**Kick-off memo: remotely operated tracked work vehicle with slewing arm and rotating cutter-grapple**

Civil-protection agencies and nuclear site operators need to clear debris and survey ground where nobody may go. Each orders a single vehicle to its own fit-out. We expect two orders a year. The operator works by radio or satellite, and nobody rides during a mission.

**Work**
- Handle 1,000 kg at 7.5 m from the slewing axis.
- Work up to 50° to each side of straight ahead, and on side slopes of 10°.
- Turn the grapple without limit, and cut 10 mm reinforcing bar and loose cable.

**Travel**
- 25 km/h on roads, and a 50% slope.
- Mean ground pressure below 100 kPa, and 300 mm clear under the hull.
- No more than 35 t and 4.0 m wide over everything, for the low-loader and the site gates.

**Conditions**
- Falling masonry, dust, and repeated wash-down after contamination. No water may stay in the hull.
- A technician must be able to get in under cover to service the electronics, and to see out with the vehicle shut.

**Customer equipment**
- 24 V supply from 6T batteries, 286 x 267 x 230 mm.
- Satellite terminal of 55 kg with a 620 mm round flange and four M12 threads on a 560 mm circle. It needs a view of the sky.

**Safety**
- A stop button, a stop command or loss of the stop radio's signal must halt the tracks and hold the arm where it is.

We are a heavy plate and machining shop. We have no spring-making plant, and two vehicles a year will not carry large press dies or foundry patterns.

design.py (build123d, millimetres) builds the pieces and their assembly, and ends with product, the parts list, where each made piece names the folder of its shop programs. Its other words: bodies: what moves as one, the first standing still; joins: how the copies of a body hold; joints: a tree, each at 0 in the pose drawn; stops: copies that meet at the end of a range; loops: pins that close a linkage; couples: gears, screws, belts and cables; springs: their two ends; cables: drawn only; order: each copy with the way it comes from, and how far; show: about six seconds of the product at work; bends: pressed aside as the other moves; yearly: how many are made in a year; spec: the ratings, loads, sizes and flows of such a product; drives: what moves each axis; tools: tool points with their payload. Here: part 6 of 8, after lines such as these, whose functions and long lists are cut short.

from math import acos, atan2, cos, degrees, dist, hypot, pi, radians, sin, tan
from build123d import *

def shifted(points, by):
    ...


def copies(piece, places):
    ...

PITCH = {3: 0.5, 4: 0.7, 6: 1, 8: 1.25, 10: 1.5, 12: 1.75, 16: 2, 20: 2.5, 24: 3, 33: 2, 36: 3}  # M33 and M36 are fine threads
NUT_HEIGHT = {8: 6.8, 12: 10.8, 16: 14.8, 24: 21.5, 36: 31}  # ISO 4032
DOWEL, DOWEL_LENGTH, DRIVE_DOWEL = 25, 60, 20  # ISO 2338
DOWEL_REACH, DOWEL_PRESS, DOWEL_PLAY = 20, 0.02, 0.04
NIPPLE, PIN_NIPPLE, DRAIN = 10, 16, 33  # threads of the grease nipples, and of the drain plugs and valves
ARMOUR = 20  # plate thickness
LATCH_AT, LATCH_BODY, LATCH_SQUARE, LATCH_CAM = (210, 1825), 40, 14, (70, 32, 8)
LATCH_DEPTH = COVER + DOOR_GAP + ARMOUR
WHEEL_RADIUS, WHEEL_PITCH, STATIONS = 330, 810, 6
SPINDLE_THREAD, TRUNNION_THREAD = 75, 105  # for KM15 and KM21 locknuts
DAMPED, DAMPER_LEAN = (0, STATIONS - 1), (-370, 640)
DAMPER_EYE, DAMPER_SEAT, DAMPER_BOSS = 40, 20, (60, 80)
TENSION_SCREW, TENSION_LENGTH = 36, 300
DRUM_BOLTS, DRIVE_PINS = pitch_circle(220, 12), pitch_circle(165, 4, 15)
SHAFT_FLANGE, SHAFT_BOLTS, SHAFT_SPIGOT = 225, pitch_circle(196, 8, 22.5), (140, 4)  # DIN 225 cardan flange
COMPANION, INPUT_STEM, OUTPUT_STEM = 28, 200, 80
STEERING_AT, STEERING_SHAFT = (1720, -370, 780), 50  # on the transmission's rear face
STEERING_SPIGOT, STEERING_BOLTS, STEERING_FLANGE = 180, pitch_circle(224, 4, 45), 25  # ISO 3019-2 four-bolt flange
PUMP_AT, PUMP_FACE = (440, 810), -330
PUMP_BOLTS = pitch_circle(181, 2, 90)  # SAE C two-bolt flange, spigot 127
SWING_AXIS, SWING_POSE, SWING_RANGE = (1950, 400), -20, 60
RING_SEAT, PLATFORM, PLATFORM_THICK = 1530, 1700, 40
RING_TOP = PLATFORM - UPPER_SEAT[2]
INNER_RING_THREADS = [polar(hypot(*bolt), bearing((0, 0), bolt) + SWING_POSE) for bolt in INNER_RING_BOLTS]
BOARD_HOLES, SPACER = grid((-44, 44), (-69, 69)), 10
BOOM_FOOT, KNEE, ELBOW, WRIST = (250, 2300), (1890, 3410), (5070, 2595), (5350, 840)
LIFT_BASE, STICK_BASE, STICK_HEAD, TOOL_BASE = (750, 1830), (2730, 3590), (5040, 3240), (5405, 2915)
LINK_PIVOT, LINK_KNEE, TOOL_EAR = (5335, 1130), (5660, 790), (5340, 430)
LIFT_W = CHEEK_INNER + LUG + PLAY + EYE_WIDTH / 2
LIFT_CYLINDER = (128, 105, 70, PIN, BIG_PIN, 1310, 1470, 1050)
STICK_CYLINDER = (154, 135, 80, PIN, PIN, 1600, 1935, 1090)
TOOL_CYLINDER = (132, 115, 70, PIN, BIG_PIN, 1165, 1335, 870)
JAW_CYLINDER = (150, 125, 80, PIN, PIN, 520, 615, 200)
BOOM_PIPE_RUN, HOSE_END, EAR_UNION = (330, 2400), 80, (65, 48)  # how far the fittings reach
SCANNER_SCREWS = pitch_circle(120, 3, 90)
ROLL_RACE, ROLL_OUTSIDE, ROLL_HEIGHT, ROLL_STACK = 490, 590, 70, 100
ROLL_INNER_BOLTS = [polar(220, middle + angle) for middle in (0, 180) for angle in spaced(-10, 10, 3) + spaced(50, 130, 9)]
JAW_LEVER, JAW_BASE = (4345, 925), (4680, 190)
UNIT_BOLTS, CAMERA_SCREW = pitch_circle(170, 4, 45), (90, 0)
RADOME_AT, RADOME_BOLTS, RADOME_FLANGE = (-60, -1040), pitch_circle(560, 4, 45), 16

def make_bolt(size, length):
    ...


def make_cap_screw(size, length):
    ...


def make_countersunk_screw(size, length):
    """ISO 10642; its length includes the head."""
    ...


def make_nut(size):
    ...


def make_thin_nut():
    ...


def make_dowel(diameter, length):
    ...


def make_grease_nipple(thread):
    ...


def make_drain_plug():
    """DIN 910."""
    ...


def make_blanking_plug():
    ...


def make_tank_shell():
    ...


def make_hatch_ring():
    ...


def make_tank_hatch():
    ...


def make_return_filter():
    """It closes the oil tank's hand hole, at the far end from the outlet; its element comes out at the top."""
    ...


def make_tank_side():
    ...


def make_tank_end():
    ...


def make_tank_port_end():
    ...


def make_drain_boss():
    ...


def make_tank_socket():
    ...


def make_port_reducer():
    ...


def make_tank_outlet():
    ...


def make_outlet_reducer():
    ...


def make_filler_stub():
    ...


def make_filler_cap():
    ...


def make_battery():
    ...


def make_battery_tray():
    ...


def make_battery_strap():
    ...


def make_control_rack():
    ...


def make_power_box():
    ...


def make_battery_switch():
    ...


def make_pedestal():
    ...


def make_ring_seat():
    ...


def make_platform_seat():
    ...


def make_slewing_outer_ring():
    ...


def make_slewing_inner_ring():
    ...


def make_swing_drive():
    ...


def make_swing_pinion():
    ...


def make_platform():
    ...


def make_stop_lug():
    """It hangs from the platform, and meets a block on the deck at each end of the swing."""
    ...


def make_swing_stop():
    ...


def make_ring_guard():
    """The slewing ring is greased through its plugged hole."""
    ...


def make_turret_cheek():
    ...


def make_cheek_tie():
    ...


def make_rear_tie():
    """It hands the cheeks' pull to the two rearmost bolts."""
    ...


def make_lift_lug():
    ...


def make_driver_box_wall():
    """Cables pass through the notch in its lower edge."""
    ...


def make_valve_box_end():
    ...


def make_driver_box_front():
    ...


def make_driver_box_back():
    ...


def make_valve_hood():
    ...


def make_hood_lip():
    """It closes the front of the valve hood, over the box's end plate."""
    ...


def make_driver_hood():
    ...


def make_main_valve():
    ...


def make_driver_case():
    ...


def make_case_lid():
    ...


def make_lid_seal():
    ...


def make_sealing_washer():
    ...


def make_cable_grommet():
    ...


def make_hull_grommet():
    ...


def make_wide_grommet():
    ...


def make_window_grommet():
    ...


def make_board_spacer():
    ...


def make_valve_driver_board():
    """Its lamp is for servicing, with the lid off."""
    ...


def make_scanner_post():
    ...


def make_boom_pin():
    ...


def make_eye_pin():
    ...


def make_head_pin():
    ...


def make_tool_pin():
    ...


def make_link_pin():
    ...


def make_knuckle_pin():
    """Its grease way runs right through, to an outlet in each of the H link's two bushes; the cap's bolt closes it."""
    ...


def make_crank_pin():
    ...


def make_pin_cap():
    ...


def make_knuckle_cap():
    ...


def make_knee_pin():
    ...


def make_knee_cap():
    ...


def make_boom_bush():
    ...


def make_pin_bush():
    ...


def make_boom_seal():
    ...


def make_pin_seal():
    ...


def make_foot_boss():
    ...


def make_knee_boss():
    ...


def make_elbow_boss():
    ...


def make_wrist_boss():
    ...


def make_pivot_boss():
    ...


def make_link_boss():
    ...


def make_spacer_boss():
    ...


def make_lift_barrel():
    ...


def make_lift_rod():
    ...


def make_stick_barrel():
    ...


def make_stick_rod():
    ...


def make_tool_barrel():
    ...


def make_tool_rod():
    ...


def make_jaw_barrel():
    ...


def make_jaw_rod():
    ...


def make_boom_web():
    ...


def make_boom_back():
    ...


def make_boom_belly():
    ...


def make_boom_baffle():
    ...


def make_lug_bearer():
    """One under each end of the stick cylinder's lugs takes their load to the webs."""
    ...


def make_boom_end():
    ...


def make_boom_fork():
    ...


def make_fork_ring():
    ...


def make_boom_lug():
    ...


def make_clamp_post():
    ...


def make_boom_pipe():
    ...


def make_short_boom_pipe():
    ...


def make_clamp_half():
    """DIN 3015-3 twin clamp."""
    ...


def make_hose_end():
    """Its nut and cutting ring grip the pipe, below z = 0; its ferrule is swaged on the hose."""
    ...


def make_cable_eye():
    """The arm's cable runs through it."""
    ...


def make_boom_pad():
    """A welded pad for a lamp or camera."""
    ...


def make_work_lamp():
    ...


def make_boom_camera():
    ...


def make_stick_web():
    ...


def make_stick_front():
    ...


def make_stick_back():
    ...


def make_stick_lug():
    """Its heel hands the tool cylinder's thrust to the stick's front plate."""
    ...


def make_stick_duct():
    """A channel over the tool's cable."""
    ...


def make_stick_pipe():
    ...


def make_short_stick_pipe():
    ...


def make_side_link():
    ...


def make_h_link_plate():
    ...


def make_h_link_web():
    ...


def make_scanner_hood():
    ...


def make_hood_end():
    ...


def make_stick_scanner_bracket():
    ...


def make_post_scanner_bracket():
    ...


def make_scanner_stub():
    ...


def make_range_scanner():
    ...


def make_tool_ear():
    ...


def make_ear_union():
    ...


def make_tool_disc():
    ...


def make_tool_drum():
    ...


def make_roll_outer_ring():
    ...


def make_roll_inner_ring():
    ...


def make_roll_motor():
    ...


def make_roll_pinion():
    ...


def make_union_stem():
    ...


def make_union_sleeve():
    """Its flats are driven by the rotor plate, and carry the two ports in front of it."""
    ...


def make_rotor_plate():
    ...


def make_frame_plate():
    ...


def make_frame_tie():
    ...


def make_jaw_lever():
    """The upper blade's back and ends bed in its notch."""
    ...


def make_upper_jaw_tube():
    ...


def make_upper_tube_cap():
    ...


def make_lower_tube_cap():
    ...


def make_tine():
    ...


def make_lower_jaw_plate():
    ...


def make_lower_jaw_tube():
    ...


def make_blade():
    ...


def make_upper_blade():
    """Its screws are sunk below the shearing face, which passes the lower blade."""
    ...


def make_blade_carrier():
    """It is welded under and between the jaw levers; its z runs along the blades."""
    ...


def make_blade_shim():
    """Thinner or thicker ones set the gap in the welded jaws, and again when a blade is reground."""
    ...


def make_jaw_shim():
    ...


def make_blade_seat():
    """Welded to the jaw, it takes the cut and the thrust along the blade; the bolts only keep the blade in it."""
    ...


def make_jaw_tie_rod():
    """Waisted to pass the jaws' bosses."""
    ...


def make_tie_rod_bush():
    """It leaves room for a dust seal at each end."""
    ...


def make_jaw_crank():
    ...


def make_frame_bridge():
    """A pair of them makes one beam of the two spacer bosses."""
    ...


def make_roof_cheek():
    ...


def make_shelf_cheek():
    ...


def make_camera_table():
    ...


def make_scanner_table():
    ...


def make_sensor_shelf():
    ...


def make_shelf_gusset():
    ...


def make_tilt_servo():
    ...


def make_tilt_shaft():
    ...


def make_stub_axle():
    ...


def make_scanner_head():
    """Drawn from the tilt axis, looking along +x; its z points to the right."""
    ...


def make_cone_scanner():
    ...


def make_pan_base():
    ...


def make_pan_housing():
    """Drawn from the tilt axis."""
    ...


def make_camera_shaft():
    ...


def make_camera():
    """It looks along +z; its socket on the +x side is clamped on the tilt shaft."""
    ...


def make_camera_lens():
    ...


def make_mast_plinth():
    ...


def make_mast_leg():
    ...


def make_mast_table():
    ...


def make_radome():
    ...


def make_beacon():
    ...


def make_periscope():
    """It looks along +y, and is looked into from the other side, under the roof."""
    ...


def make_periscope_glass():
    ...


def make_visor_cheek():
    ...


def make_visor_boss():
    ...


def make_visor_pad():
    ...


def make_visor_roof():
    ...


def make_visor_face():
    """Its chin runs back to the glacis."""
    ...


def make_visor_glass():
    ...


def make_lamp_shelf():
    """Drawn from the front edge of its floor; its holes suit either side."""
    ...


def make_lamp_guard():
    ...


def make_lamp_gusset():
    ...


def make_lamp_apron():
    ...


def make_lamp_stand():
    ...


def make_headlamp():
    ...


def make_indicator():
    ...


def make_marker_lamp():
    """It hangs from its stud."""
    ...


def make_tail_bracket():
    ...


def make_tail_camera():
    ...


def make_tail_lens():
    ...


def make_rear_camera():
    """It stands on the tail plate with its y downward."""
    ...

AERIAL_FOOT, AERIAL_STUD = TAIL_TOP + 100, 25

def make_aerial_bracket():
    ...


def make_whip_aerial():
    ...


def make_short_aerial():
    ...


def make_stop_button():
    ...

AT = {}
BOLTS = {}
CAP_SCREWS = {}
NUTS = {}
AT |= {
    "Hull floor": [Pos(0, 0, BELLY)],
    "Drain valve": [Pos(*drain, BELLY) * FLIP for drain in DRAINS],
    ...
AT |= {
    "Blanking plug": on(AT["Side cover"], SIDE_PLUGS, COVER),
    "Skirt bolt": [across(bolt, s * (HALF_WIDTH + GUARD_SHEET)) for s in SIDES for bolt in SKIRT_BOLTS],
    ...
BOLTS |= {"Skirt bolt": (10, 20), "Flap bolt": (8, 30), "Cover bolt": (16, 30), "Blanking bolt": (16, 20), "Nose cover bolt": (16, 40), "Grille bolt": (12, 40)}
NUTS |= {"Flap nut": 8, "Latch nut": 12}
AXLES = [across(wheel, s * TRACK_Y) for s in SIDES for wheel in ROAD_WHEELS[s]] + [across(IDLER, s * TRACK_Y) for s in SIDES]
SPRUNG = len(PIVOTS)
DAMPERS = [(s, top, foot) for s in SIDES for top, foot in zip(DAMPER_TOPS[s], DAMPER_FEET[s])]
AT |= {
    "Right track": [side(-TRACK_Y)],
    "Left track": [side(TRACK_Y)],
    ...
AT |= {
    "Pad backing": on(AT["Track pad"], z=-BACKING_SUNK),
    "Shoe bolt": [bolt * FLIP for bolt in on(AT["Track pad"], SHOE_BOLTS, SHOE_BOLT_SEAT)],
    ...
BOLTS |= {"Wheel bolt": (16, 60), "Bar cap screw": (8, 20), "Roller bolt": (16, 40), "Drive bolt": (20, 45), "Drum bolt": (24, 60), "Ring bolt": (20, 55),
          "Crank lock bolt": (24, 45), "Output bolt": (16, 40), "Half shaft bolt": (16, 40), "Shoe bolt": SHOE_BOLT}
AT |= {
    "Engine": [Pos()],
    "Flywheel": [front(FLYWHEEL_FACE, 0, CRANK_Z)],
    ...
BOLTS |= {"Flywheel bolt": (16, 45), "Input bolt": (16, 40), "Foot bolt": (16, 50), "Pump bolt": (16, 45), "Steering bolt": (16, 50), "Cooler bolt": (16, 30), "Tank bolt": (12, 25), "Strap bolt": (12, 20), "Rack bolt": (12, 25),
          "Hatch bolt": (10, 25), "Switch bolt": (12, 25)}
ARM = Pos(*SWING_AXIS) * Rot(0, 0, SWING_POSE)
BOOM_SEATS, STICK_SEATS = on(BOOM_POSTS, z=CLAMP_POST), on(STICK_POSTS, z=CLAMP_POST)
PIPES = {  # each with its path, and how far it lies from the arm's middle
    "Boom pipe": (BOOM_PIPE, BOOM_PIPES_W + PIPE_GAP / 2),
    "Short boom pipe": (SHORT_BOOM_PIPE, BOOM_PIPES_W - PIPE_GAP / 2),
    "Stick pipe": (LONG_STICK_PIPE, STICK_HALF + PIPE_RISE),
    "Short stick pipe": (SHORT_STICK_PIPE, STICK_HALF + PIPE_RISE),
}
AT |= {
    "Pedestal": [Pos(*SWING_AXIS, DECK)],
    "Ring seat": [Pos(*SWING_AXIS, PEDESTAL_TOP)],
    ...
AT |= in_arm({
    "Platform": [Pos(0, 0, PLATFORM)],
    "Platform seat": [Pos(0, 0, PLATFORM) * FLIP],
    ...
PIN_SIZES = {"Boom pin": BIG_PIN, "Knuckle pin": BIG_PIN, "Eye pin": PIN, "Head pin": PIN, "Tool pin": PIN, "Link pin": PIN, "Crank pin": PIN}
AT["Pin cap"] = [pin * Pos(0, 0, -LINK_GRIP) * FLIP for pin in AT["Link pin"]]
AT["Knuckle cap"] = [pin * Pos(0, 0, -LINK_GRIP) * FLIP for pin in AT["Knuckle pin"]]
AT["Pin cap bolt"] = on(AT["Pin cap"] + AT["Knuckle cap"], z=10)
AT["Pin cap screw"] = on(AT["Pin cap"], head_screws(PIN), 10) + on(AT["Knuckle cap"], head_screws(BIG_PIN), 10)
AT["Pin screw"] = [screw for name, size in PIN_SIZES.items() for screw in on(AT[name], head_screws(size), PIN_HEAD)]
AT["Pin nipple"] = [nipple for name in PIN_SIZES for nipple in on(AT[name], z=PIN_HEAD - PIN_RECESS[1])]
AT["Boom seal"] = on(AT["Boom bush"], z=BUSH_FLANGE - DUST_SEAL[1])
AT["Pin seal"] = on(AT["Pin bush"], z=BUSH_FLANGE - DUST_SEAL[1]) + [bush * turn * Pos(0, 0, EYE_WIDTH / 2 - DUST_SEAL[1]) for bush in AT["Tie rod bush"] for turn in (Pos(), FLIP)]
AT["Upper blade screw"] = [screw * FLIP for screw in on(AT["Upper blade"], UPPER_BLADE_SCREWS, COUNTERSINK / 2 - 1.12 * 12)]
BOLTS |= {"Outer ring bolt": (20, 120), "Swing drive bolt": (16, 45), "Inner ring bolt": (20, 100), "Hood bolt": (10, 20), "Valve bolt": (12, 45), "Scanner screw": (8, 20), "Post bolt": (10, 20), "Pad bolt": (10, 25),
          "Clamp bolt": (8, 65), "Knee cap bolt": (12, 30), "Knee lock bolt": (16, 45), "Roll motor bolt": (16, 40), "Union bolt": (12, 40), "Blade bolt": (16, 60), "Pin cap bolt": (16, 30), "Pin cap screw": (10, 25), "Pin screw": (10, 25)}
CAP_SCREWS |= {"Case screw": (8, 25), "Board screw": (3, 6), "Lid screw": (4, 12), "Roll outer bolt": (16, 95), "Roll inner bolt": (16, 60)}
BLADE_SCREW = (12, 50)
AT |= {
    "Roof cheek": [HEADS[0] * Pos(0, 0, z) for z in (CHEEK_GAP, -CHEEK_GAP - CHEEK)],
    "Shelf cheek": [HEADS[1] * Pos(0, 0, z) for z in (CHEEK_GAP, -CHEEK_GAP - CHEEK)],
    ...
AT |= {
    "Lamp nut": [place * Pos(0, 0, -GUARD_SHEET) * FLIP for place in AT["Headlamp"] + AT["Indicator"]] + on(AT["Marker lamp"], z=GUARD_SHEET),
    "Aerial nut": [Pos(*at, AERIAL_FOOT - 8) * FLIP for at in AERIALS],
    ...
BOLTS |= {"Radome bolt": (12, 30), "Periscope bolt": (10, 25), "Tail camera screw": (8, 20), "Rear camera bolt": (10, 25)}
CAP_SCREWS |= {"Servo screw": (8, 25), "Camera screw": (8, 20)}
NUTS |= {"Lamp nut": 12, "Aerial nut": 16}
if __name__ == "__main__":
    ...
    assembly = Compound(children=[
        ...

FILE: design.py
        *copies(make_tank_shell(), AT["Tank shell"]),  # Tank shell
        *copies(make_tank_side(), AT["Tank side"]),  # Tank side
        *copies(make_tank_end(), AT["Tank end"]),  # Tank end
        *copies(make_tank_port_end(), AT["Tank port end"]),  # Tank port end
        *copies(make_tank_outlet(), AT["Tank outlet"]),  # Tank outlet
        *copies(make_tank_socket(), AT["Tank socket"]),  # Tank socket
        *copies(make_outlet_reducer(), AT["Outlet reducer"]),  # Outlet reducer
        *copies(make_port_reducer(), AT["Port reducer"]),  # Port reducer
        *copies(make_drain_boss(), AT["Drain boss"]),  # Drain boss
        *copies(make_drain_plug(), AT["Drain plug"]),  # Drain plug
        *copies(make_hatch_ring(), AT["Hatch ring"]),  # Hatch ring
        *copies(make_tank_hatch(), AT["Tank hatch"]),  # Tank hatch
        *copies(make_return_filter(), AT["Return filter"]),  # Return filter
        *copies(make_bolt(*BOLTS["Hatch bolt"]), AT["Hatch bolt"]),  # Hatch bolt
        *copies(make_filler_stub(), AT["Filler stub"]),  # Filler stub
        *copies(make_filler_cap(), AT["Filler cap"]),  # Filler cap
        *copies(make_bolt(*BOLTS["Tank bolt"]), AT["Tank bolt"]),  # Tank bolt
        *copies(make_battery_tray(), AT["Battery tray"]),  # Battery tray
        *copies(make_battery(), AT["Battery"]),  # Battery
        *copies(make_battery_strap(), AT["Battery strap"]),  # Battery strap
        *copies(make_bolt(*BOLTS["Strap bolt"]), AT["Strap bolt"]),  # Strap bolt
        *copies(make_battery_switch(), AT["Battery switch"]),  # Battery switch
        *copies(make_bolt(*BOLTS["Switch bolt"]), AT["Switch bolt"]),  # Switch bolt
        *copies(make_control_rack(), AT["Control rack"]),  # Control rack
        *copies(make_power_box(), AT["Power box"]),  # Power box
        *copies(make_bolt(*BOLTS["Rack bolt"]), AT["Rack bolt"]),  # Rack bolt
        *copies(make_pedestal(), AT["Pedestal"]),  # Pedestal
        *copies(make_ring_seat(), AT["Ring seat"]),  # Ring seat
        *copies(make_dowel(DOWEL, DOWEL_LENGTH), AT["Ring dowel"]),  # Ring dowel
        *copies(make_dowel(DRIVE_DOWEL, ARMOUR + DOWEL_REACH), AT["Drive dowel"]),  # Drive dowel
        *copies(make_swing_stop(), AT["Swing stop"]),  # Swing stop
        *copies(make_slewing_outer_ring(), AT["Slewing outer ring"]),  # Slewing outer ring
        *copies(make_slewing_inner_ring(), AT["Slewing inner ring"]),  # Slewing inner ring
        *copies(make_bolt(*BOLTS["Outer ring bolt"]), AT["Outer ring bolt"]),  # Outer ring bolt
        *copies(make_swing_drive(), AT["Swing drive"]),  # Swing drive
        *copies(make_swing_pinion(), AT["Swing pinion"]),  # Swing pinion
        *copies(make_bolt(*BOLTS["Swing drive bolt"]), AT["Swing drive bolt"]),  # Swing drive bolt
        *copies(make_platform(), AT["Platform"]),  # Platform
        *copies(make_platform_seat(), AT["Platform seat"]),  # Platform seat
        *copies(make_bolt(*BOLTS["Inner ring bolt"]), AT["Inner ring bolt"]),  # Inner ring bolt
        *copies(make_ring_guard(), AT["Ring guard"]),  # Ring guard
        *copies(make_blanking_plug(), AT["Guard plug"]),  # Guard plug
        *copies(make_stop_lug(), AT["Stop lug"]),  # Stop lug
        *copies(make_turret_cheek(), AT["Turret cheek"]),  # Turret cheek
        *copies(make_cheek_tie(), AT["Cheek tie"]),  # Cheek tie
        *copies(make_rear_tie(), AT["Rear tie"]),  # Rear tie
        *copies(make_lift_lug(), AT["Lift lug"]),  # Lift lug
        *copies(make_valve_box_end(), AT["Valve box end"]),  # Valve box end
        *copies(make_driver_box_back(), AT["Driver box back"]),  # Driver box back
        *copies(make_driver_box_front(), AT["Driver box front"]),  # Driver box front
        *copies(make_driver_box_wall(), AT["Driver box wall"]),  # Driver box wall
        *copies(make_valve_hood(), AT["Valve hood"]),  # Valve hood
        *copies(make_hood_lip(), AT["Hood lip"]),  # Hood lip
        *copies(make_driver_hood(), AT["Driver hood"]),  # Driver hood
        *copies(make_bolt(*BOLTS["Hood bolt"]), AT["Hood bolt"]),  # Hood bolt
        *copies(make_main_valve(), AT["Main valve"]),  # Main valve
        *copies(make_bolt(*BOLTS["Valve bolt"]), AT["Valve bolt"]),  # Valve bolt
        *copies(make_driver_case(), AT["Driver case"]),  # Driver case
        *copies(make_sealing_washer(), AT["Sealing washer"]),  # Sealing washer
        *copies(make_cap_screw(*CAP_SCREWS["Case screw"]), AT["Case screw"]),  # Case screw
        *copies(make_lid_seal(), AT["Lid seal"]),  # Lid seal
        *copies(make_board_spacer(), AT["Board spacer"]),  # Board spacer
        *copies(make_valve_driver_board(), AT["Valve driver board"]),  # Valve driver board
        *copies(make_cap_screw(*CAP_SCREWS["Board screw"]), AT["Board screw"]),  # Board screw
        *copies(make_case_lid(), AT["Case lid"]),  # Case lid
        *copies(make_cable_grommet(), AT["Cable grommet"]),  # Cable grommet
        *copies(make_cap_screw(*CAP_SCREWS["Lid screw"]), AT["Lid screw"]),  # Lid screw
        *copies(make_scanner_post(), AT["Scanner post"]),  # Scanner post
        *copies(make_stick_scanner_bracket(), AT["Stick scanner bracket"]),  # Stick scanner bracket
        *copies(make_post_scanner_bracket(), AT["Post scanner bracket"]),  # Post scanner bracket
        *copies(make_scanner_hood(), AT["Scanner hood"]),  # Scanner hood
        *copies(make_hood_end(), AT["Hood end"]),  # Hood end
        *copies(make_range_scanner(), AT["Range scanner"]),  # Range scanner
        *copies(make_bolt(*BOLTS["Scanner screw"]), AT["Scanner screw"]),  # Scanner screw
        *copies(make_bolt(*BOLTS["Post bolt"]), AT["Post bolt"]),  # Post bolt
        *copies(make_scanner_stub(), AT["Scanner stub"]),  # Scanner stub
        *copies(make_boom_web(), AT["Boom web"]),  # Boom web
        *copies(make_boom_back(), AT["Boom back"]),  # Boom back
        *copies(make_boom_belly(), AT["Boom belly"]),  # Boom belly
        *copies(make_boom_baffle(), AT["Boom baffle"]),  # Boom baffle
        *copies(make_lug_bearer(), AT["Lug bearer"]),  # Lug bearer
        *copies(make_boom_end(), AT["Boom end"]),  # Boom end
        *copies(make_foot_boss(), AT["Foot boss"]),  # Foot boss
        *copies(make_knee_boss(), AT["Knee boss"]),  # Knee boss
        *copies(make_boom_fork(), AT["Boom fork"]),  # Boom fork
        *copies(make_fork_ring(), AT["Fork ring"]),  # Fork ring
        *copies(make_boom_lug(), AT["Boom lug"]),  # Boom lug
        *copies(make_boom_pad(), AT["Boom pad"]),  # Boom pad
        *copies(make_work_lamp(), AT["Work lamp"]),  # Work lamp
        *copies(make_boom_camera(), AT["Boom camera"]),  # Boom camera
        *copies(make_bolt(*BOLTS["Pad bolt"]), AT["Pad bolt"]),  # Pad bolt
        *copies(make_clamp_post(), AT["Clamp post"]),  # Clamp post
        *copies(make_boom_pipe(), AT["Boom pipe"]),  # Boom pipe
        *copies(make_short_boom_pipe(), AT["Short boom pipe"]),  # Short boom pipe
        *copies(make_hose_end(), AT["Hose end"]),  # Hose end
        *copies(make_cable_eye(), AT["Cable eye"]),  # Cable eye
        *copies(make_clamp_half(), AT["Clamp half"]),  # Clamp half
        *copies(make_bolt(*BOLTS["Clamp bolt"]), AT["Clamp bolt"]),  # Clamp bolt
        *copies(make_boom_bush(), AT["Boom bush"]),  # Boom bush
        *copies(make_boom_seal(), AT["Boom seal"]),  # Boom seal
        *copies(make_boom_pin(), AT["Boom pin"]),  # Boom pin
        *copies(make_knee_pin(), AT["Knee pin"]),  # Knee pin
        *copies(make_knee_cap(), AT["Knee cap"]),  # Knee cap
        *copies(make_bolt(*BOLTS["Knee cap bolt"]), AT["Knee cap bolt"]),  # Knee cap bolt
        *copies(make_bolt(*BOLTS["Knee lock bolt"]), AT["Knee lock bolt"]),  # Knee lock bolt
        *copies(make_stick_web(), AT["Stick web"]),  # Stick web
        *copies(make_stick_front(), AT["Stick front"]),  # Stick front
        *copies(make_stick_back(), AT["Stick back"]),  # Stick back
        *copies(make_stick_lug(), AT["Stick lug"]),  # Stick lug
        *copies(make_elbow_boss(), AT["Elbow boss"]),  # Elbow boss
        *copies(make_stick_duct(), AT["Stick duct"]),  # Stick duct
        *copies(make_stick_pipe(), AT["Stick pipe"]),  # Stick pipe
        *copies(make_short_stick_pipe(), AT["Short stick pipe"]),  # Short stick pipe
        *copies(make_wrist_boss(), AT["Wrist boss"]),  # Wrist boss
        *copies(make_pivot_boss(), AT["Pivot boss"]),  # Pivot boss
        *copies(make_link_boss(), AT["Link boss"]),  # Link boss
        *copies(make_pin_bush(), AT["Pin bush"]),  # Pin bush
        *copies(make_pin_seal(), AT["Pin seal"]),  # Pin seal
        *copies(make_side_link(), AT["Side link"]),  # Side link
        *copies(make_h_link_plate(), AT["H link plate"]),  # H link plate
        *copies(make_h_link_web(), AT["H link web"]),  # H link web
        *copies(make_eye_pin(), AT["Eye pin"]),  # Eye pin
        *copies(make_head_pin(), AT["Head pin"]),  # Head pin
        *copies(make_tool_pin(), AT["Tool pin"]),  # Tool pin
        *copies(make_link_pin(), AT["Link pin"]),  # Link pin
        *copies(make_knuckle_pin(), AT["Knuckle pin"]),  # Knuckle pin
        *copies(make_crank_pin(), AT["Crank pin"]),  # Crank pin
        *copies(make_lift_barrel(), AT["Lift barrel"]),  # Lift barrel
        *copies(make_lift_rod(), AT["Lift rod"]),  # Lift rod
        *copies(make_stick_barrel(), AT["Stick barrel"]),  # Stick barrel
        *copies(make_stick_rod(), AT["Stick rod"]),  # Stick rod
        *copies(make_tool_barrel(), AT["Tool barrel"]),  # Tool barrel
        *copies(make_tool_rod(), AT["Tool rod"]),  # Tool rod
        *copies(make_jaw_barrel(), AT["Jaw barrel"]),  # Jaw barrel
        *copies(make_jaw_rod(), AT["Jaw rod"]),  # Jaw rod
        *copies(make_tool_ear(), AT["Tool ear"]),  # Tool ear
        *copies(make_ear_union(), AT["Ear union"]),  # Ear union
        *copies(make_thin_nut(), AT["Union nut"]),  # Union nut
        *copies(make_tool_disc(), AT["Tool disc"]),  # Tool disc
        *copies(make_tool_drum(), AT["Tool drum"]),  # Tool drum
        *copies(make_roll_outer_ring(), AT["Roll outer ring"]),  # Roll outer ring
        *copies(make_roll_inner_ring(), AT["Roll inner ring"]),  # Roll inner ring
        *copies(make_cap_screw(*CAP_SCREWS["Roll outer bolt"]), AT["Roll outer bolt"]),  # Roll outer bolt
        *copies(make_roll_motor(), AT["Roll motor"]),  # Roll motor
        *copies(make_roll_pinion(), AT["Roll pinion"]),  # Roll pinion
        *copies(make_bolt(*BOLTS["Roll motor bolt"]), AT["Roll motor bolt"]),  # Roll motor bolt
        *copies(make_bolt(*BOLTS["Union bolt"]), AT["Union bolt"]),  # Union bolt
        *copies(make_union_stem(), AT["Union stem"]),  # Union stem
        *copies(make_union_sleeve(), AT["Union sleeve"]),  # Union sleeve
        *copies(make_rotor_plate(), AT["Rotor plate"]),  # Rotor plate
        *copies(make_cap_screw(*CAP_SCREWS["Roll inner bolt"]), AT["Roll inner bolt"]),  # Roll inner bolt
        *copies(make_frame_plate(), AT["Frame plate"]),  # Frame plate
        *copies(make_frame_tie(), AT["Frame tie"]),  # Frame tie
        *copies(make_spacer_boss(), AT["Spacer boss"]),  # Spacer boss
        *copies(make_frame_bridge(), AT["Frame bridge"]),  # Frame bridge
        *copies(make_jaw_lever(), AT["Jaw lever"]),  # Jaw lever
        *copies(make_upper_jaw_tube(), AT["Upper jaw tube"]),  # Upper jaw tube
        *copies(make_upper_tube_cap(), AT["Upper tube cap"]),  # Upper tube cap
        *copies(make_tine(), AT["Tine"]),  # Tine
        *copies(make_lower_jaw_plate(), AT["Lower jaw plate"]),  # Lower jaw plate
        *copies(make_lower_jaw_tube(), AT["Lower jaw tube"]),  # Lower jaw tube
        *copies(make_lower_tube_cap(), AT["Lower tube cap"]),  # Lower tube cap
        *copies(make_blade(), AT["Blade"]),  # Blade
        *copies(make_blade_seat(), AT["Blade seat"]),  # Blade seat
        *copies(make_bolt(*BOLTS["Blade bolt"]), AT["Blade bolt"]),  # Blade bolt
        *copies(make_upper_blade(), AT["Upper blade"]),  # Upper blade
        *copies(make_blade_carrier(), AT["Blade carrier"]),  # Blade carrier
        *copies(make_blade_shim(), AT["Blade shim"]),  # Blade shim
        *copies(make_countersunk_screw(*BLADE_SCREW), AT["Upper blade screw"]),  # Upper blade screw
        *copies(make_jaw_shim(), AT["Jaw shim"]),  # Jaw shim
        *copies(make_jaw_tie_rod(), AT["Jaw tie rod"]),  # Jaw tie rod
        *copies(make_tie_rod_bush(), AT["Tie rod bush"]),  # Tie rod bush
        *copies(make_jaw_crank(), AT["Jaw crank"]),  # Jaw crank
        *copies(make_pin_cap(), AT["Pin cap"]),  # Pin cap
        *copies(make_knuckle_cap(), AT["Knuckle cap"]),  # Knuckle cap
        *copies(make_bolt(*BOLTS["Pin cap bolt"]), AT["Pin cap bolt"]),  # Pin cap bolt
        *copies(make_bolt(*BOLTS["Pin cap screw"]), AT["Pin cap screw"]),  # Pin cap screw
        *copies(make_bolt(*BOLTS["Pin screw"]), AT["Pin screw"]),  # Pin screw
        *copies(make_grease_nipple(PIN_NIPPLE), AT["Pin nipple"]),  # Pin nipple
        *copies(make_roof_cheek(), AT["Roof cheek"]),  # Roof cheek
        *copies(make_shelf_cheek(), AT["Shelf cheek"]),  # Shelf cheek
        *copies(make_camera_table(), AT["Camera table"]),  # Camera table
        *copies(make_scanner_table(), AT["Scanner table"]),  # Scanner table
        *copies(make_sensor_shelf(), AT["Sensor shelf"]),  # Sensor shelf
        *copies(make_shelf_gusset(), AT["Shelf gusset"]),  # Shelf gusset
        *copies(make_scanner_head(), AT["Scanner head"]),  # Scanner head
        *copies(make_tilt_servo(), AT["Tilt servo"]),  # Tilt servo
        *copies(make_tilt_shaft(), AT["Tilt shaft"]),  # Tilt shaft
        *copies(make_stub_axle(), AT["Stub axle"]),  # Stub axle
        *copies(make_pan_base(), AT["Pan base"]),  # Pan base
        *copies(make_cone_scanner(), AT["Cone scanner"]),  # Cone scanner
        *copies(make_pan_housing(), AT["Pan housing"]),  # Pan housing
        *copies(make_camera_shaft(), AT["Camera shaft"]),  # Camera shaft
        *copies(make_camera(), AT["Camera"]),  # Camera
        *copies(make_camera_lens(), AT["Camera lens"]),  # Camera lens
        *copies(make_cap_screw(*CAP_SCREWS["Camera screw"]), AT["Camera screw"]),  # Camera screw
        *copies(make_mast_plinth(), AT["Mast plinth"]),  # Mast plinth
        *copies(make_mast_leg(), AT["Mast leg"]),  # Mast leg
        *copies(make_mast_table(), AT["Mast table"]),  # Mast table
        *copies(make_radome(), AT["Radome"]),  # Radome
        *copies(make_bolt(*BOLTS["Radome bolt"]), AT["Radome bolt"]),  # Radome bolt
        *copies(make_beacon(), AT["Beacon"]),  # Beacon
        *copies(make_periscope(), AT["Periscope"]),  # Periscope
        *copies(make_periscope_glass(), AT["Periscope glass"]),  # Periscope glass
        *copies(make_bolt(*BOLTS["Periscope bolt"]), AT["Periscope bolt"]),  # Periscope bolt
        *copies(make_visor_cheek(), AT["Visor cheek"]),  # Visor cheek
        *copies(make_visor_roof(), AT["Visor roof"]),  # Visor roof
        *copies(make_visor_boss(), AT["Visor boss"]),  # Visor boss
        *copies(make_visor_face(), AT["Visor face"]),  # Visor face
        *copies(make_visor_pad(), AT["Visor pad"]),  # Visor pad
        *copies(make_visor_glass(), AT["Visor glass"]),  # Visor glass
        *copies(make_lamp_shelf(), AT["Lamp shelf"]),  # Lamp shelf
        *copies(make_lamp_guard(), AT["Lamp guard"]),  # Lamp guard
        *copies(make_lamp_gusset(), AT["Lamp gusset"]),  # Lamp gusset
        *copies(make_lamp_apron(), AT["Lamp apron"]),  # Lamp apron
        *copies(make_lamp_stand(), AT["Lamp stand"]),  # Lamp stand
        *copies(make_headlamp(), AT["Headlamp"]),  # Headlamp
        *copies(make_indicator(), AT["Indicator"]),  # Indicator
        *copies(make_marker_lamp(), AT["Marker lamp"]),  # Marker lamp
        *copies(make_tail_bracket(), AT["Tail bracket"]),  # Tail bracket
        *copies(make_tail_camera(), AT["Tail camera"]),  # Tail camera
        *copies(make_tail_lens(), AT["Tail lens"]),  # Tail lens
        *copies(make_bolt(*BOLTS["Tail camera screw"]), AT["Tail camera screw"]),  # Tail camera screw
        *copies(make_rear_camera(), AT["Rear camera"]),  # Rear camera
        *copies(make_camera_lens(), AT["Rear lens"]),  # Rear lens
        *copies(make_bolt(*BOLTS["Rear camera bolt"]), AT["Rear camera bolt"]),  # Rear camera bolt
        *copies(make_aerial_bracket(), AT["Aerial bracket"]),  # Aerial bracket
        *copies(make_whip_aerial(), AT["Whip aerial"]),  # Whip aerial
        *copies(make_short_aerial(), AT["Short aerial"]),  # Short aerial
        *copies(make_stop_button(), AT["Stop button"]),  # Stop button
        *copies(make_nut(NUTS["Lamp nut"]), AT["Lamp nut"]),  # Lamp nut
        *copies(make_nut(NUTS["Aerial nut"]), AT["Aerial nut"]),  # Aerial nut
        *copies(make_hull_grommet(), AT["Hull grommet"]),  # Hull grommet
        *copies(make_wide_grommet(), AT["Wide grommet"]),  # Wide grommet
        *copies(make_window_grommet(), AT["Window grommet"]),  # Window grommet
        *copies(make_cap_screw(*CAP_SCREWS["Servo screw"]), AT["Servo screw"]),  # Servo screw
    ])


# ======================================================================== The product
def every(*names):
    return [f"{name}-{k + 1}" for name in names for k in range(len(AT[name]))]


def some(name, *numbers):
    return [f"{name}-{k}" for k in numbers]


def share(k, of, *names):
    """The k-th of so many equal shares of each piece's copies."""
    return [copy for name in names for copy in every(name)[(k - 1) * len(AT[name]) // of:k * len(AT[name]) // of]]


def place_of(copy):
    name, _, number = copy.rpartition("-")
    return AT[name][int(number) - 1]


def xyz(v):
    return [round(c, 6) + 0 for c in v]


def arm_point(point, w=0):
    return xyz((ARM * Pos(point[0], w, point[1])).position)


def arm_way(r, w, z):
    return xyz((Rot(0, 0, SWING_POSE) * Pos(r, w, z)).position.normalized())


def made(material, finish, *names):
    return {name: {"folder": name.lower().replace(" ", "_"), "material": material, "finish": finish} for name in names}


def bought(what, finish, material="steel", **kilograms):
    return {name.replace("_", " "): {"bought": what, "finish": finish, "material": material, "grams": 1000 * mass} for name, mass in kilograms.items()}


def threads(size, points, start, end, male=False, pitch=None):
    return [{"male": male, "d": size, "pitch": pitch or PITCH[size], "from": [*p, start], "to": [*p, end]} for p in points]


OLIVE, TOOL_GREY, BRIGHT, RUBBER, GLASS = "#4b4d3f paint", "#30312c paint", "zinc steel", "black rubber", "#10161c plastic"
S355, S235, ALLOY, WEAR = "structural steel S355", "mild steel S235", "alloy steel 42CrMo4", "wear steel 450 HB"
AXIS = [(0, 0)]

PIECES = {
    **made(S355, OLIVE, "Hull floor", "Right tub side", "Left tub side", "Turret frame", "Right girder", "Left girder", "Nose plate", "Tail plate", "Bulkhead", "Cross beam",
           "Left sponson", "Right sponson", "Sponson front", "Right side", "Left side",
           "Right upper side", "Left upper side", "Deck", "Cab wall", "Cab front", "Glacis", "Cab corner", "Rear slope", "Roof", "Step bar", "Tow eye", "Recess frame", "Recess back",
           "Recess door", "Nose cover", "Tail cover", "Side cover", "Plain side cover", "Port ring", "Side boss", "Upper cover", "Engine cover", "Deck cover", "Exhaust grille", "Exhaust cowl", "Dozer boss",
           "Arm housing", "Bump stop", "Buffer bracket", "Damper boss", "Idler beam", "Idler housing", "Tension block", "Tension beam", "Swing stop", "Stop lug", *PIPES,
           "Pedestal", "Ring seat", "Platform", "Platform seat", "Turret cheek", "Cheek tie", "Rear tie", "Lift lug",
           "Valve box end", "Driver box back", "Driver box front", "Scanner post", "Scanner stub", "Boom web", "Boom back", "Boom belly", "Boom baffle", "Boom end", "Foot boss", "Knee boss",
           "Boom fork", "Fork ring", "Boom lug", "Boom pad", "Lug bearer", "Knee cap", "Pin cap", "Knuckle cap", "Stick web", "Stick front", "Stick back", "Stick lug", "Elbow boss", "Wrist boss", "Pivot boss", "Link boss", "Side link",
           "H link plate", "H link web", "Sensor shelf", "Shelf gusset", "Mast plinth", "Mast leg"),
    **made(S235, OLIVE, "Nose box", "Nose box end", "Cab door", "Grab rail", "Horn guard", "Mudguard", "Flap strip", "Rear skirt", "Bar cap", "Tank floor", "Tank shell", "Tank side", "Tank end", "Tank port end",
           "Tank outlet", "Tank socket", "Outlet reducer", "Port reducer", "Filler stub", "Battery tray", "Battery strap", "Ring guard", "Valve hood", "Driver hood", "Driver box wall", "Stick scanner bracket", "Post scanner bracket", "Scanner hood", "Hood end", "Clamp post",
           "Hinge packer", "Drain boss", "Hatch ring", "Tank hatch", "Cable eye", "Visor boss", "Stick duct", "Roof cheek", "Shelf cheek", "Camera table", "Scanner table", "Mast table", "Visor cheek", "Visor roof", "Visor face", "Lamp shelf", "Lamp guard",
           "Lamp gusset", "Lamp apron", "Lamp stand", "Tail bracket", "Aerial bracket", "Exhaust stub", "Heat shield", "Drip rail", "Hood lip", "Visor pad"),
    **made(S355, TOOL_GREY, "Wheel disc", "Idler disc", "Wheel hub", "Hub cap", "Sprocket drum", "Drum web", "Drum flange", "Tool ear", "Tool disc", "Tool drum", "Rotor plate", "Frame plate", "Frame tie", "Spacer boss",
           "Frame bridge", "Upper jaw tube", "Upper tube cap", "Lower jaw tube", "Lower tube cap", "Blade seat", "Blade carrier"),
    **made(S235, "steel", "Blade shim"),
    **made(WEAR, TOOL_GREY, "Sprocket ring", "Jaw lever", "Tine", "Lower jaw plate", "Jaw crank", "Jaw tie rod", "Blade", "Upper blade"),
    # 42CrMo4 is bought quenched and tempered, to a yield of 750 N/mm2; the torsion bars are hardened to 50 HRC after forming, then shot-peened and preset.
    **made(ALLOY, OLIVE, "Torsion bar", "Spindle", "Road arm", "Trunnion", "Bar anchor", "Crank shaft", "Idler crank", "Idler spindle",
           "Boom pin", "Knee pin", "Eye pin", "Head pin", "Link pin", "Knuckle pin", "Crank pin"),
    **made(ALLOY, BRIGHT, "Tool pin"),
    **made("stainless steel 303", "stainless steel", "Stub axle"),
    **made("phosphor bronze", "bronze", "Trunnion bush", "Boom bush", "Pin bush", "Tie rod bush"),
    **made("aluminium 6061-T6", "aluminium", "Driver case", "Case lid"),
    **made("rubber NR", RUBBER, "Tyre"),
    **made("rubber NR", "#55555a rubber", "Track pad", "Mud flap"),
    **made(S355, BRIGHT, "Pad backing"),
    **made("FR4", "green plastic", "Valve driver board"),
    **made(S355, OLIVE, "Tub rib"),
    # Bolts are of class 10.9; all screws and nuts go in with threadlocker, which also seals the hull's tapped holes and is left out
    **{name: {"bought": f"ISO4017 M{d}x{length}", "finish": "#3c3e34 paint"} for name, (d, length) in BOLTS.items()},
    **{name: {"bought": f"ISO4762 M{d}x{length}"} for name, (d, length) in CAP_SCREWS.items()},
    **{name: {"bought": f"ISO4032 M{d}"} for name, d in NUTS.items()},
    "Union nut": {"bought": "ISO4035 M24x1.5"},
    "Upper blade screw": {"bought": "ISO10642 M{}x{}".format(*BLADE_SCREW)},
    "Ring dowel": {"bought": f"ISO2338 {DOWEL}x{DOWEL_LENGTH}"},
    "Drive dowel": {"bought": f"ISO2338 {DRIVE_DOWEL}x{ARMOUR + DOWEL_REACH}"},
    **bought("hexagon screw M36 x 3 x 300, DIN 961", TOOL_GREY, Tension_screw=2.8),
    **bought("hexagon nut M36 x 3, ISO 8673", TOOL_GREY, Tension_nut=0.4),
    **bought("shoulder screw 25 x 60, M20, ISO 7379", "blackened steel", Damper_screw=0.4),
    **bought("telescopic hydraulic damper 62/28 x 270, 25 kN at 0.5 m/s, blow-off at 35 kN, with rebound stop and spherical eyes", TOOL_GREY, Damper_barrel=7, Damper_rod=3.5),
    **bought("straight grease nipple M10, head to DIN 71412", BRIGHT, Housing_nipple=0.008),
    **bought("straight grease nipple M16, head to DIN 71412", BRIGHT, Pin_nipple=0.018),
    **bought("polyurethane dust seal 110 x 120 x 4", RUBBER, "rubber", Trunnion_seal=0.008),
    **bought("polyurethane dust seal 80 x 90 x 4", RUBBER, "rubber", Boom_seal=0.006),
    **bought("polyurethane dust seal 65 x 75 x 4", RUBBER, "rubber", Pin_seal=0.005),
    **bought("circlip for bores 140 x 4, DIN 472", "blackened steel", "spring steel", Hub_circlip=0.13),
    **bought("screw-in hull drain valve M33 x 2, with non-return flap", "stainless steel", "stainless steel", Drain_valve=0.16),
    **bought("magnetic screw plug M33 x 2, DIN 910, with sealing ring", BRIGHT, Drain_plug=0.2),
    **bought("double-pin steel track chain, 86 links of 154 pitch, 440 wide, for bolt-on pads", "#6f6156 paint", Right_track=1280, Left_track=1280),
    **bought("sealed double-row taper roller bearing 80 x 140 x 100", "steel", Bearing_cone=3.2, Bearing_cup=3.8),
    **bought("locknut KM15 M75x2, self-locking", "steel", Spindle_nut=0.3),
    **bought("locknut KM21 M105x2, self-locking", "steel", Trunnion_nut=0.85),
    **bought("sealed track carrier roller 200 x 125", TOOL_GREY, Roller_axle=10, Roller_shell=14),
    **bought("rubber buffer 75 x 50 with M12 stud", RUBBER, "rubber", Bump_buffer=0.35),
    **bought("final drive gearbox 4.5:1, 30 kNm, with input shaft and speed pick-up", TOOL_GREY, Final_drive=215, Left_final_drive=215, Drive_flange=50, Drive_input=15),
    **bought("V8 diesel motor 440 kW at 2300 rpm, with silencer, 24 V 8 kW starter, 28 V 200 A alternator and 24 V 1 A energise-to-run fuel shut-off", "#5a6066 paint", Engine=1450, Flywheel=70),
    **bought("cardan shaft DIN 225, 1440 long", "black paint", Cardan_shaft=75),
    **bought("double gear coupling 10 kNm with sliding spline and DIN 225 flanges, 380 long", "black paint", Half_shaft=42),
    **bought("cross-drive transmission 440 kW, with steering pump, cooling oil pump 150 l/min, spring-applied brakes and 24 V 2 A release valve for brakes and clutches", "#8a8d90 paint", Transmission=1370, Input_flange=20, Output_flange=15),
    **bought("axial piston hydraulic motor 160 cm3 420 bar, ported through its flange", "black paint", Steering_motor=35, Steering_shaft=13),
    **bought("tandem axial piston pump 2 x 130 l/min 350 bar, with pilot pump", "black paint", Pump=85),
    **bought("cooler pack for engine water, hydraulic oil and transmission oil (70 kW), with hydraulic fan and 24 V fan valve", "aluminium", "aluminium", Cooler=190),
    **bought("weld-on filler neck with breather cap, 70 bore", BRIGHT, Filler_cap=0.9),
    **bought("tank-top return filter 400 l/min, 10 micron, with bypass, clogging switch and oil level and temperature sensor", "aluminium", "aluminium", Return_filter=12),
    **bought("battery 6T 12 V 120 Ah", "black plastic", "PP", Battery=38),
    **bought("battery master switch 24 V 500 A, 2500 A for starting, with sealed through-wall knob and a 300 A fuse for the power box", "black plastic", "PA6", Battery_switch=3),
    **bought("sealed shock-mounted rack 24 V 600 W with four controllers, three radios and inertial unit", "#6b7060 paint", "aluminium", Control_rack=140),
    **bought("power distribution box 24 V 300 A with isolator, fuses, two-channel safety relay and two stop contactors in series", "#6b7060 paint", "aluminium", Power_box=25),
    **bought("four-point ball slewing ring 1210, internal gear m10 z88, sealed", "#77786c paint", Slewing_outer_ring=140, Slewing_inner_ring=250),
    **bought("swing drive: axial piston motor, planetary gearbox 20:1, disc brake, encoder, pinion m10 z16", TOOL_GREY, Swing_drive=115, Swing_pinion=18),
    **bought("six-section proportional valve 350 bar 260 l/min with port reliefs, 24 V 1 A solenoids", "black paint", Main_valve=130),
    **bought("hydraulic cylinder 105/70 x 1050, 350 bar, with holding valve and stroke sensor", OLIVE, Lift_barrel=62, Lift_rod=46),
    **bought("hydraulic cylinder 135/80 x 1090, 350 bar, with holding valve and stroke sensor", OLIVE, Stick_barrel=98, Stick_rod=77),
    **bought("hydraulic cylinder 115/70 x 870, 350 bar, with holding valve and stroke sensor", OLIVE, Tool_barrel=55, Tool_rod=45),
    **bought("hydraulic cylinder 125/80 x 200, 350 bar, with check valves and stroke sensor", TOOL_GREY, Jaw_barrel=36, Jaw_rod=27),
    **bought("ball slewing ring 590, internal gear m6 z60, sealed", "steel", Roll_outer_ring=42, Roll_inner_ring=62),
    **bought("orbital hydraulic motor 630 cm3, 1540 Nm, with spring brake, brake valve and pinion m6 z14", "black paint", Roll_motor=31, Roll_pinion=3),
    **bought("two-way rotary union 350 bar, ports G1/2, with four-way slip ring and absolute encoder", "steel", Union_stem=8, Union_sleeve=6),
    **bought("twin pipe clamp DIN 3015-3 group 5, with inserts for 25 pipe", "#2c2d28 plastic", "PP", Clamp_half=0.05),
    **bought("swaged hose end with cutting-ring union 25S, M36 x 2, 400 bar", TOOL_GREY, Hose_end=0.55),
    **bought("swaged hose end with bulkhead stem M24 x 1.5, 400 bar", BRIGHT, Ear_union=0.4),
    **bought("servo actuator 24 V 100 W, strain wave 100:1, with brake and encoder", OLIVE, "aluminium", Tilt_servo=3, Tilt_shaft=0.8),
    **bought("pan and tilt servo actuator 24 V 120 W, with brakes, encoders and slip ring", OLIVE, "aluminium", Pan_base=4, Pan_housing=8, Camera_shaft=1.5),
    **bought("3D laser scanner 24 V 40 W", OLIVE, "aluminium", Scanner_head=14),
    **bought("2D laser scanner 24 V 20 W", OLIVE, "aluminium", Cone_scanner=5, Range_scanner=3),
    **bought("sealed zoom camera 24 V 15 W", OLIVE, "aluminium", Camera=4.5, Camera_lens=0.05),
    **bought("sealed camera 24 V 6 W", TOOL_GREY, "aluminium", Boom_camera=1.5),
    **bought("wide-angle camera 24 V 6 W", OLIVE, "aluminium", Tail_camera=6, Tail_lens=0.1),
    **bought("sealed wide-angle reversing camera 24 V 6 W, 120 degrees", OLIVE, "aluminium", Rear_camera=1.2, Rear_lens=0.05),
    **bought("low-profile satellite terminal 24 V 250 W", "#83867c paint", "aluminium", Radome=55),
    **bought("two-prism periscope", OLIVE, "aluminium", Periscope=8, Periscope_glass=0.15),
    **bought("laminated glass 380 x 80 x 25", GLASS, "glass", Visor_glass=1.9),
    **bought("headlamp 24 V 70 W", "#eef0f2 plastic", "PC", Headlamp=1.2),
    **bought("indicator lamp 24 V 21 W", "#e8741e plastic", "PC", Indicator=0.5),
    **bought("marker lamp 24 V 5 W", OLIVE, "aluminium", Marker_lamp=0.5),
    **bought("work lamp 24 V 70 W", OLIVE, "aluminium", Work_lamp=1.8),
    **bought("beacon 24 V 20 W on M16 stem", "#b3241c plastic", "PC", Beacon=1),
    **bought("whip aerial 1750 on M16 base", TOOL_GREY, Whip_aerial=1.6),
    **bought("whip aerial 1450 on M16 base", TOOL_GREY, Short_aerial=1.4),
    **bought("two-channel emergency stop button 24 V 6 A", "#c0281e plastic", "PC", Stop_button=0.3),
    **bought("weld-on hinge 28 x 160, with leaf and stop at 120 degrees", OLIVE, Door_hinge=0.5, Hinge_leaf=0.45),
    **bought("weld-in quarter-turn latch with lever handle", OLIVE, Door_latch=0.35, Latch_handle=0.45),
    **bought("latch cam 70 x 32 x 8, square 14", BRIGHT, Latch_cam=0.16),
    **bought("self-adhesive EPDM sponge door seal 20 x 9", RUBBER, "foam", Door_seal=0.15),
    **bought("exhaust band clamp 100 x 60", "stainless steel", "stainless steel", Exhaust_clamp=0.5),
    **bought("shim pack for a 65 pin, 110 outside, made up to 0.95", "steel", Jaw_shim=0.046),
    **bought("rubber blanking plug 50", RUBBER, "rubber", Blanking_plug=0.1),
    **bought("rubber blanking plug 50", "#8a8d90 rubber", "rubber", Guard_plug=0.1),
    **bought("rubber grommet 11 x 20 x 4", RUBBER, "rubber", Cable_grommet=0.005),
    **bought("rubber grommet 24 x 30 x 20", RUBBER, "rubber", Hull_grommet=0.012),
    **bought("rubber grommet 54 x 60 x 20", RUBBER, "rubber", Wide_grommet=0.025),
    **bought("rubber edge grommet for a 240 x 110 opening in 20 plate", RUBBER, "rubber", Window_grommet=0.1),
    **bought("O-ring 258 x 3 NBR", RUBBER, "rubber NBR", Lid_seal=0.007),
    **bought("bonded sealing washer M8, 8.7 x 14 x 1", BRIGHT, Sealing_washer=0.001),
    **bought("hexagon spacer M3 x 10, male and female", "brass", "brass", Board_spacer=0.002),
}
for name in ("Lift rod", "Stick rod", "Tool rod", "Jaw rod"):
    PIECES[name]["finish"] = "chrome"
for name, finish in (("Camera lens", GLASS), ("Rear lens", GLASS), ("Periscope glass", GLASS), ("Tail lens", "#eef0f2 plastic")):
    PIECES[name] |= {"finish": finish, "material": "glass"}
for name, listed in {
    "Drain valve": threads(DRAIN, AXIS, 0, -ARMOUR, True),
    "Drain plug": threads(DRAIN, AXIS, 0, -16, True),
    "Latch handle": threads(12, AXIS, -LATCH_DEPTH - LATCH_CAM[2] + 0.5, -LATCH_DEPTH - 24, True),
    "Housing nipple": threads(NIPPLE, AXIS, 0, -7, True),
    "Pin nipple": threads(PIN_NIPPLE, AXIS, 0, -7, True),
    "Damper screw": threads(20, AXIS, -DAMPER_EYE - DAMPER_SEAT, -DAMPER_EYE - DAMPER_SEAT - 27, True),
    "Tension screw": threads(TENSION_SCREW, AXIS, 0, -TENSION_LENGTH, True),
    "Tension nut": threads(TENSION_SCREW, AXIS, 0, NUT_HEIGHT[TENSION_SCREW]),
    "Ear union": threads(24, AXIS, 0, -EAR_UNION[1], True, 1.5),
    "Marker lamp": threads(12, AXIS, 0, 22, True),
    "Spindle nut": threads(SPINDLE_THREAD, AXIS, 0, 13, pitch=2),
    "Trunnion nut": threads(TRUNNION_THREAD, AXIS, 0, 18, pitch=2),
    "Bump buffer": threads(12, AXIS, 0, -22, True),
    "Drive flange": threads(24, DRUM_BOLTS, 0, -40),
    "Engine": [{"male": False, "d": 16, "pitch": 2, "from": [PUMP_FACE, y, z], "to": [PUMP_FACE + 32, y, z]} for y, z in shifted(PUMP_BOLTS, PUMP_AT)],
    "Transmission": [{"male": False, "d": 16, "pitch": 2, "from": [STEERING_AT[0], y, z], "to": [STEERING_AT[0] + 32, y, z]} for y, z in shifted(STEERING_BOLTS, STEERING_AT[1:])],
    "Flywheel": threads(16, SHAFT_BOLTS, 0, -36),
    **{name: threads(16, SHAFT_BOLTS, 0, COMPANION) for name in ("Input flange", "Output flange", "Drive input")},
    "Slewing inner ring": threads(20, INNER_RING_THREADS, RING_TOP - RING_SEAT, RING_TOP - RING_SEAT - 44),
    "Roll inner ring": threads(16, ROLL_INNER_BOLTS, ROLL_STACK, ROLL_STACK - 35),
    "Board spacer": threads(3, AXIS, 0, -6, True) + threads(3, AXIS, SPACER, SPACER - 7),
    "Range scanner": threads(8, SCANNER_SCREWS, 0, 16),
    "Tail camera": threads(8, SCANNER_SCREWS, 0, 16),
    "Camera": threads(8, [CAMERA_SCREW], 38, 20),
    "Radome": threads(12, RADOME_BOLTS, 0, RADOME_FLANGE),
    "Headlamp": threads(12, AXIS, 0, -22, True),
    "Indicator": threads(12, AXIS, 0, -22, True),
    "Beacon": threads(16, AXIS, 0, -25, True),
    "Stop button": threads(16, AXIS, 0, -25, True),
    "Whip aerial": threads(16, AXIS, 0, -AERIAL_STUD, True),
    "Short aerial": threads(16, AXIS, 0, -AERIAL_STUD, True),
}.items():
    PIECES[name]["threads"] = listed

# ------------------------------------------------------------------------ Bodies
HAND = ("right", "left")
STATION, AXLE, ROLLER = range(1, SPRUNG + 1), range(1, len(AXLES) + 1), range(1, len(AT["Roller shell"]) + 1)
WHEEL_NAMES = [f"{hand} road wheel {k + 1}" for hand in HAND for k in range(STATIONS)] + [f"{hand} idler" for hand in HAND]
ARM_NAMES = [name.replace("wheel", "arm") for name in WHEEL_NAMES[:SPRUNG]]
DAMPED_STATIONS = [STATIONS * j + k + 1 for j in (0, 1) for k in DAMPED]
DAMPER_NAMES = [ARM_NAMES[k - 1].replace("road arm", "damper") for k in DAMPED_STATIONS]
PINS, CAPS = every(*PIN_SIZES), dict(zip(every("Link pin", "Knuckle pin"), every("Pin cap", "Knuckle cap")))
BOOM_HALVES = [k + extra for extra in (0, len(BOOM_SEATS) + len(STICK_SEATS)) for k in range(1, len(BOOM_SEATS) + 1)]
STICK_HALVES = [k for k in range(1, len(AT["Clamp half"]) + 1) if k not in BOOM_HALVES]
BOOM_CLAMP_BOLTS, STICK_CLAMP_BOLTS = every("Clamp bolt")[:len(BOOM_SEATS)], every("Clamp bolt")[len(BOOM_SEATS):]
BOOM_CLAMP_POSTS, STICK_CLAMP_POSTS = every("Clamp post")[:len(BOOM_SEATS)], every("Clamp post")[len(BOOM_SEATS):]
TIE_SEALS = every("Pin seal")[len(AT["Pin bush"]):]


def pinned(*pins):
    """Pins with their screws, nipples and caps."""
    caps = [copy for pin in pins if pin in CAPS for copy in (CAPS[pin], *share(list(CAPS).index(pin) + 1, len(CAPS), "Pin cap bolt", "Pin cap screw"))]
    return [copy for pin in pins for copy in (pin, *share(PINS.index(pin) + 1, len(PINS), "Pin screw", "Pin nipple"))] + caps


def sealed(size, *numbers):
    """Bushes with their dust seals."""
    return some(f"{size} bush", *numbers) + some(f"{size} seal", *numbers)


def damper_foot(k):
    """The lower screw of station k's damper, if it has one."""
    return [f"Damper screw-{len(DAMPERS) + j}" for j, station in enumerate(DAMPED_STATIONS, 1) if station == k]


def discs(k):
    return share(k, SPRUNG, "Wheel disc", "Tyre") if k <= SPRUNG else share(k - SPRUNG, 2, "Idler disc")


def hooded(k):
    return share(k, 2, "Scanner hood", "Hood end", "Range scanner", "Scanner screw")


BODIES = {
    "hull": ["Hull floor-1"],
    "door": every("Cab door", "Door seal", "Grab rail", "Hinge leaf", "Hinge packer", "Door latch"),
    "latch": every("Latch handle", "Latch cam", "Latch nut"),
    **{ARM_NAMES[k - 1]: share(k, SPRUNG, "Road arm", "Trunnion", "Trunnion nut", "Bar cap", "Bar cap screw", "Spindle") + share(k, len(AXLES), "Spindle nut", "Bearing cone") + damper_foot(k) for k in STATION},
    **{f"{name} {part}": some(f"Damper {part}", j) for j, name in enumerate(DAMPER_NAMES, 1) for part in ("barrel", "rod")},
    **{WHEEL_NAMES[k - 1]: share(k, len(AXLES), "Wheel hub", "Bearing cup", "Hub circlip", "Hub cap", "Wheel bolt") + discs(k) for k in AXLE},
    **{f"roller {k}": some("Roller shell", k) for k in ROLLER},
    **{f"{hand} sprocket": share(k, 2, "Drive flange", "Sprocket drum", "Drum web", "Drum bolt", "Drum flange", "Sprocket ring", "Ring bolt") for k, hand in enumerate(HAND, 1)},
    "drive shaft": every("Flywheel", "Cardan shaft", "Flywheel bolt", "Input bolt", "Input flange"),
    **{f"{hand} half shaft": share(k, 2, "Half shaft", "Output flange", "Output bolt", "Drive input", "Half shaft bolt") for k, hand in enumerate(HAND, 1)},
    "steering shaft": every("Steering shaft"),
    "swing pinion": every("Swing pinion"),
    "turret": every("Slewing inner ring", "Platform", "Platform seat", "Inner ring bolt", "Ring guard", "Guard plug", "Stop lug", "Turret cheek", "Cheek tie", "Rear tie", "Lift lug", "Valve box end", "Driver box back", "Driver box front", "Driver box wall", "Valve hood", "Hood lip",
                    "Driver hood", "Hood bolt", "Main valve", "Valve bolt", "Driver case", "Sealing washer", "Case screw", "Lid seal", "Board spacer", "Valve driver board", "Board screw", "Case lid", "Cable grommet", "Lid screw",
                    "Scanner post", "Post scanner bracket", "Post bolt") + hooded(2) + some("Ring dowel", 3, 4) + pinned("Boom pin-1", "Eye pin-1", "Eye pin-2"),
    "boom": every("Boom web", "Boom back", "Boom belly", "Boom baffle", "Lug bearer", "Boom end", "Foot boss", "Knee boss", "Boom fork", "Fork ring", "Boom lug", "Boom pad", "Work lamp", "Boom camera", "Pad bolt",
                  "Boom pipe", "Short boom pipe", "Cable eye", "Knee pin", "Knee cap", "Knee cap bolt", "Knee lock bolt")
    + sealed("Boom", 1, 2) + share(1, 2, "Hose end") + BOOM_CLAMP_POSTS + some("Clamp half", *BOOM_HALVES) + BOOM_CLAMP_BOLTS + pinned("Boom pin-2", "Eye pin-3"),
    "stick": every("Stick web", "Stick front", "Stick back", "Stick lug", "Elbow boss", "Stick duct", "Stick pipe", "Short stick pipe", "Scanner stub", "Stick scanner bracket") + hooded(1) + ["Wrist boss-1", "Pivot boss-1"]
    + sealed("Boom", 3, 4) + sealed("Pin", 1, 2, 3, 4) + share(2, 2, "Hose end") + STICK_CLAMP_POSTS + some("Clamp half", *STICK_HALVES) + STICK_CLAMP_BOLTS + pinned("Head pin-1", "Eye pin-4"),
    "side links": every("Side link") + pinned("Link pin-1", "Knuckle pin-1"),
    "H link": every("H link plate", "H link web", "Link boss") + ["Wrist boss-2"] + sealed("Pin", 5, 6) + sealed("Boom", 5, 6),
    "tool head": every("Tool ear", "Ear union", "Union nut", "Tool disc", "Tool drum", "Roll outer ring", "Roll outer bolt", "Roll motor", "Roll motor bolt", "Union stem", "Union bolt") + pinned("Tool pin-1", "Tool pin-2"),
    "roll pinion": every("Roll pinion"),
    "tool frame": every("Roll inner ring", "Union sleeve", "Rotor plate", "Roll inner bolt", "Frame plate", "Frame tie", "Spacer boss", "Frame bridge", "Jaw shim") + pinned(*some("Link pin", 2, 3, 4)),
    "upper jaw": every("Jaw lever", "Upper jaw tube", "Upper tube cap", "Tine", "Blade carrier", "Blade shim", "Upper blade", "Upper blade screw") + ["Pivot boss-2"] + sealed("Pin", 7, 8) + pinned("Eye pin-5", "Eye pin-6"),
    "lower jaw": every("Lower jaw plate", "Lower jaw tube", "Lower tube cap", "Blade", "Blade seat", "Blade bolt", "Jaw crank") + ["Pivot boss-3"] + sealed("Pin", 9, 10) + pinned("Crank pin-1"),
    "tie rod": every("Jaw tie rod", "Tie rod bush") + TIE_SEALS,
    **{f"scanner {k}": share(k, 2, "Scanner head", "Tilt shaft") for k in (1, 2)},
    "camera pan": every("Pan housing"),
    "camera tilt": every("Camera shaft", "Camera", "Camera lens", "Camera screw"),
}
# Each cylinder: its pieces and copy, the bodies and pins at its base and rod, its w and its sizes
CYLINDERS = {
    "right lift": ("Lift", 1, "turret", LIFT_BASE, "boom", KNEE, -LIFT_W, LIFT_CYLINDER),
    "left lift": ("Lift", 2, "turret", LIFT_BASE, "boom", KNEE, LIFT_W, LIFT_CYLINDER),
    "stick": ("Stick", 1, "boom", STICK_BASE, "stick", STICK_HEAD, 0, STICK_CYLINDER),
    "tool": ("Tool", 1, "stick", TOOL_BASE, "side links", LINK_KNEE, 0, TOOL_CYLINDER),
    "jaw": ("Jaw", 1, "tool frame", JAW_BASE, "upper jaw", JAW_LEVER, 0, JAW_CYLINDER),
}
BODIES |= {f"{name} {part}": [f"{piece} {part}-{k}"] for name, (piece, k, *_) in CYLINDERS.items() for part in ("barrel", "rod")}


# ------------------------------------------------------------------------ Joins
def joined(kind, base, parts):
    """Each of base takes an equal share of parts."""
    return [[base[k * len(base) // len(parts)], part, kind] for k, part in enumerate(parts)]


def welded(base, *names):
    """Fillet and corner welds, MAG."""
    return [join for name in names for join in joined("weld", every(base) if base in AT else [base], every(name) if name in AT else [name])]


def welded_to_both(pair, *names):
    return [join for base in every(pair) for join in welded(base, *names)]


TANK_NECKS, SLOPE_NECKS = some("Filler stub", 1, 2) + ["Filler cap-3"], some("Filler stub", 3, 4) + some("Filler cap", 1, 2)
TUB_SIDES, TRACKS = every("Right tub side", "Left tub side"), every("Right track", "Left track")
JOINS = [
    *welded("Hull floor", *TUB_SIDES, "Nose plate", "Tail plate", "Bulkhead", "Turret frame", "Cross beam", "Bar anchor", "Step bar"),
    *[join for tub_side in TUB_SIDES for join in welded(tub_side, "Nose plate", "Tail plate", "Bulkhead", "Turret frame", "Deck", "Tension beam")],
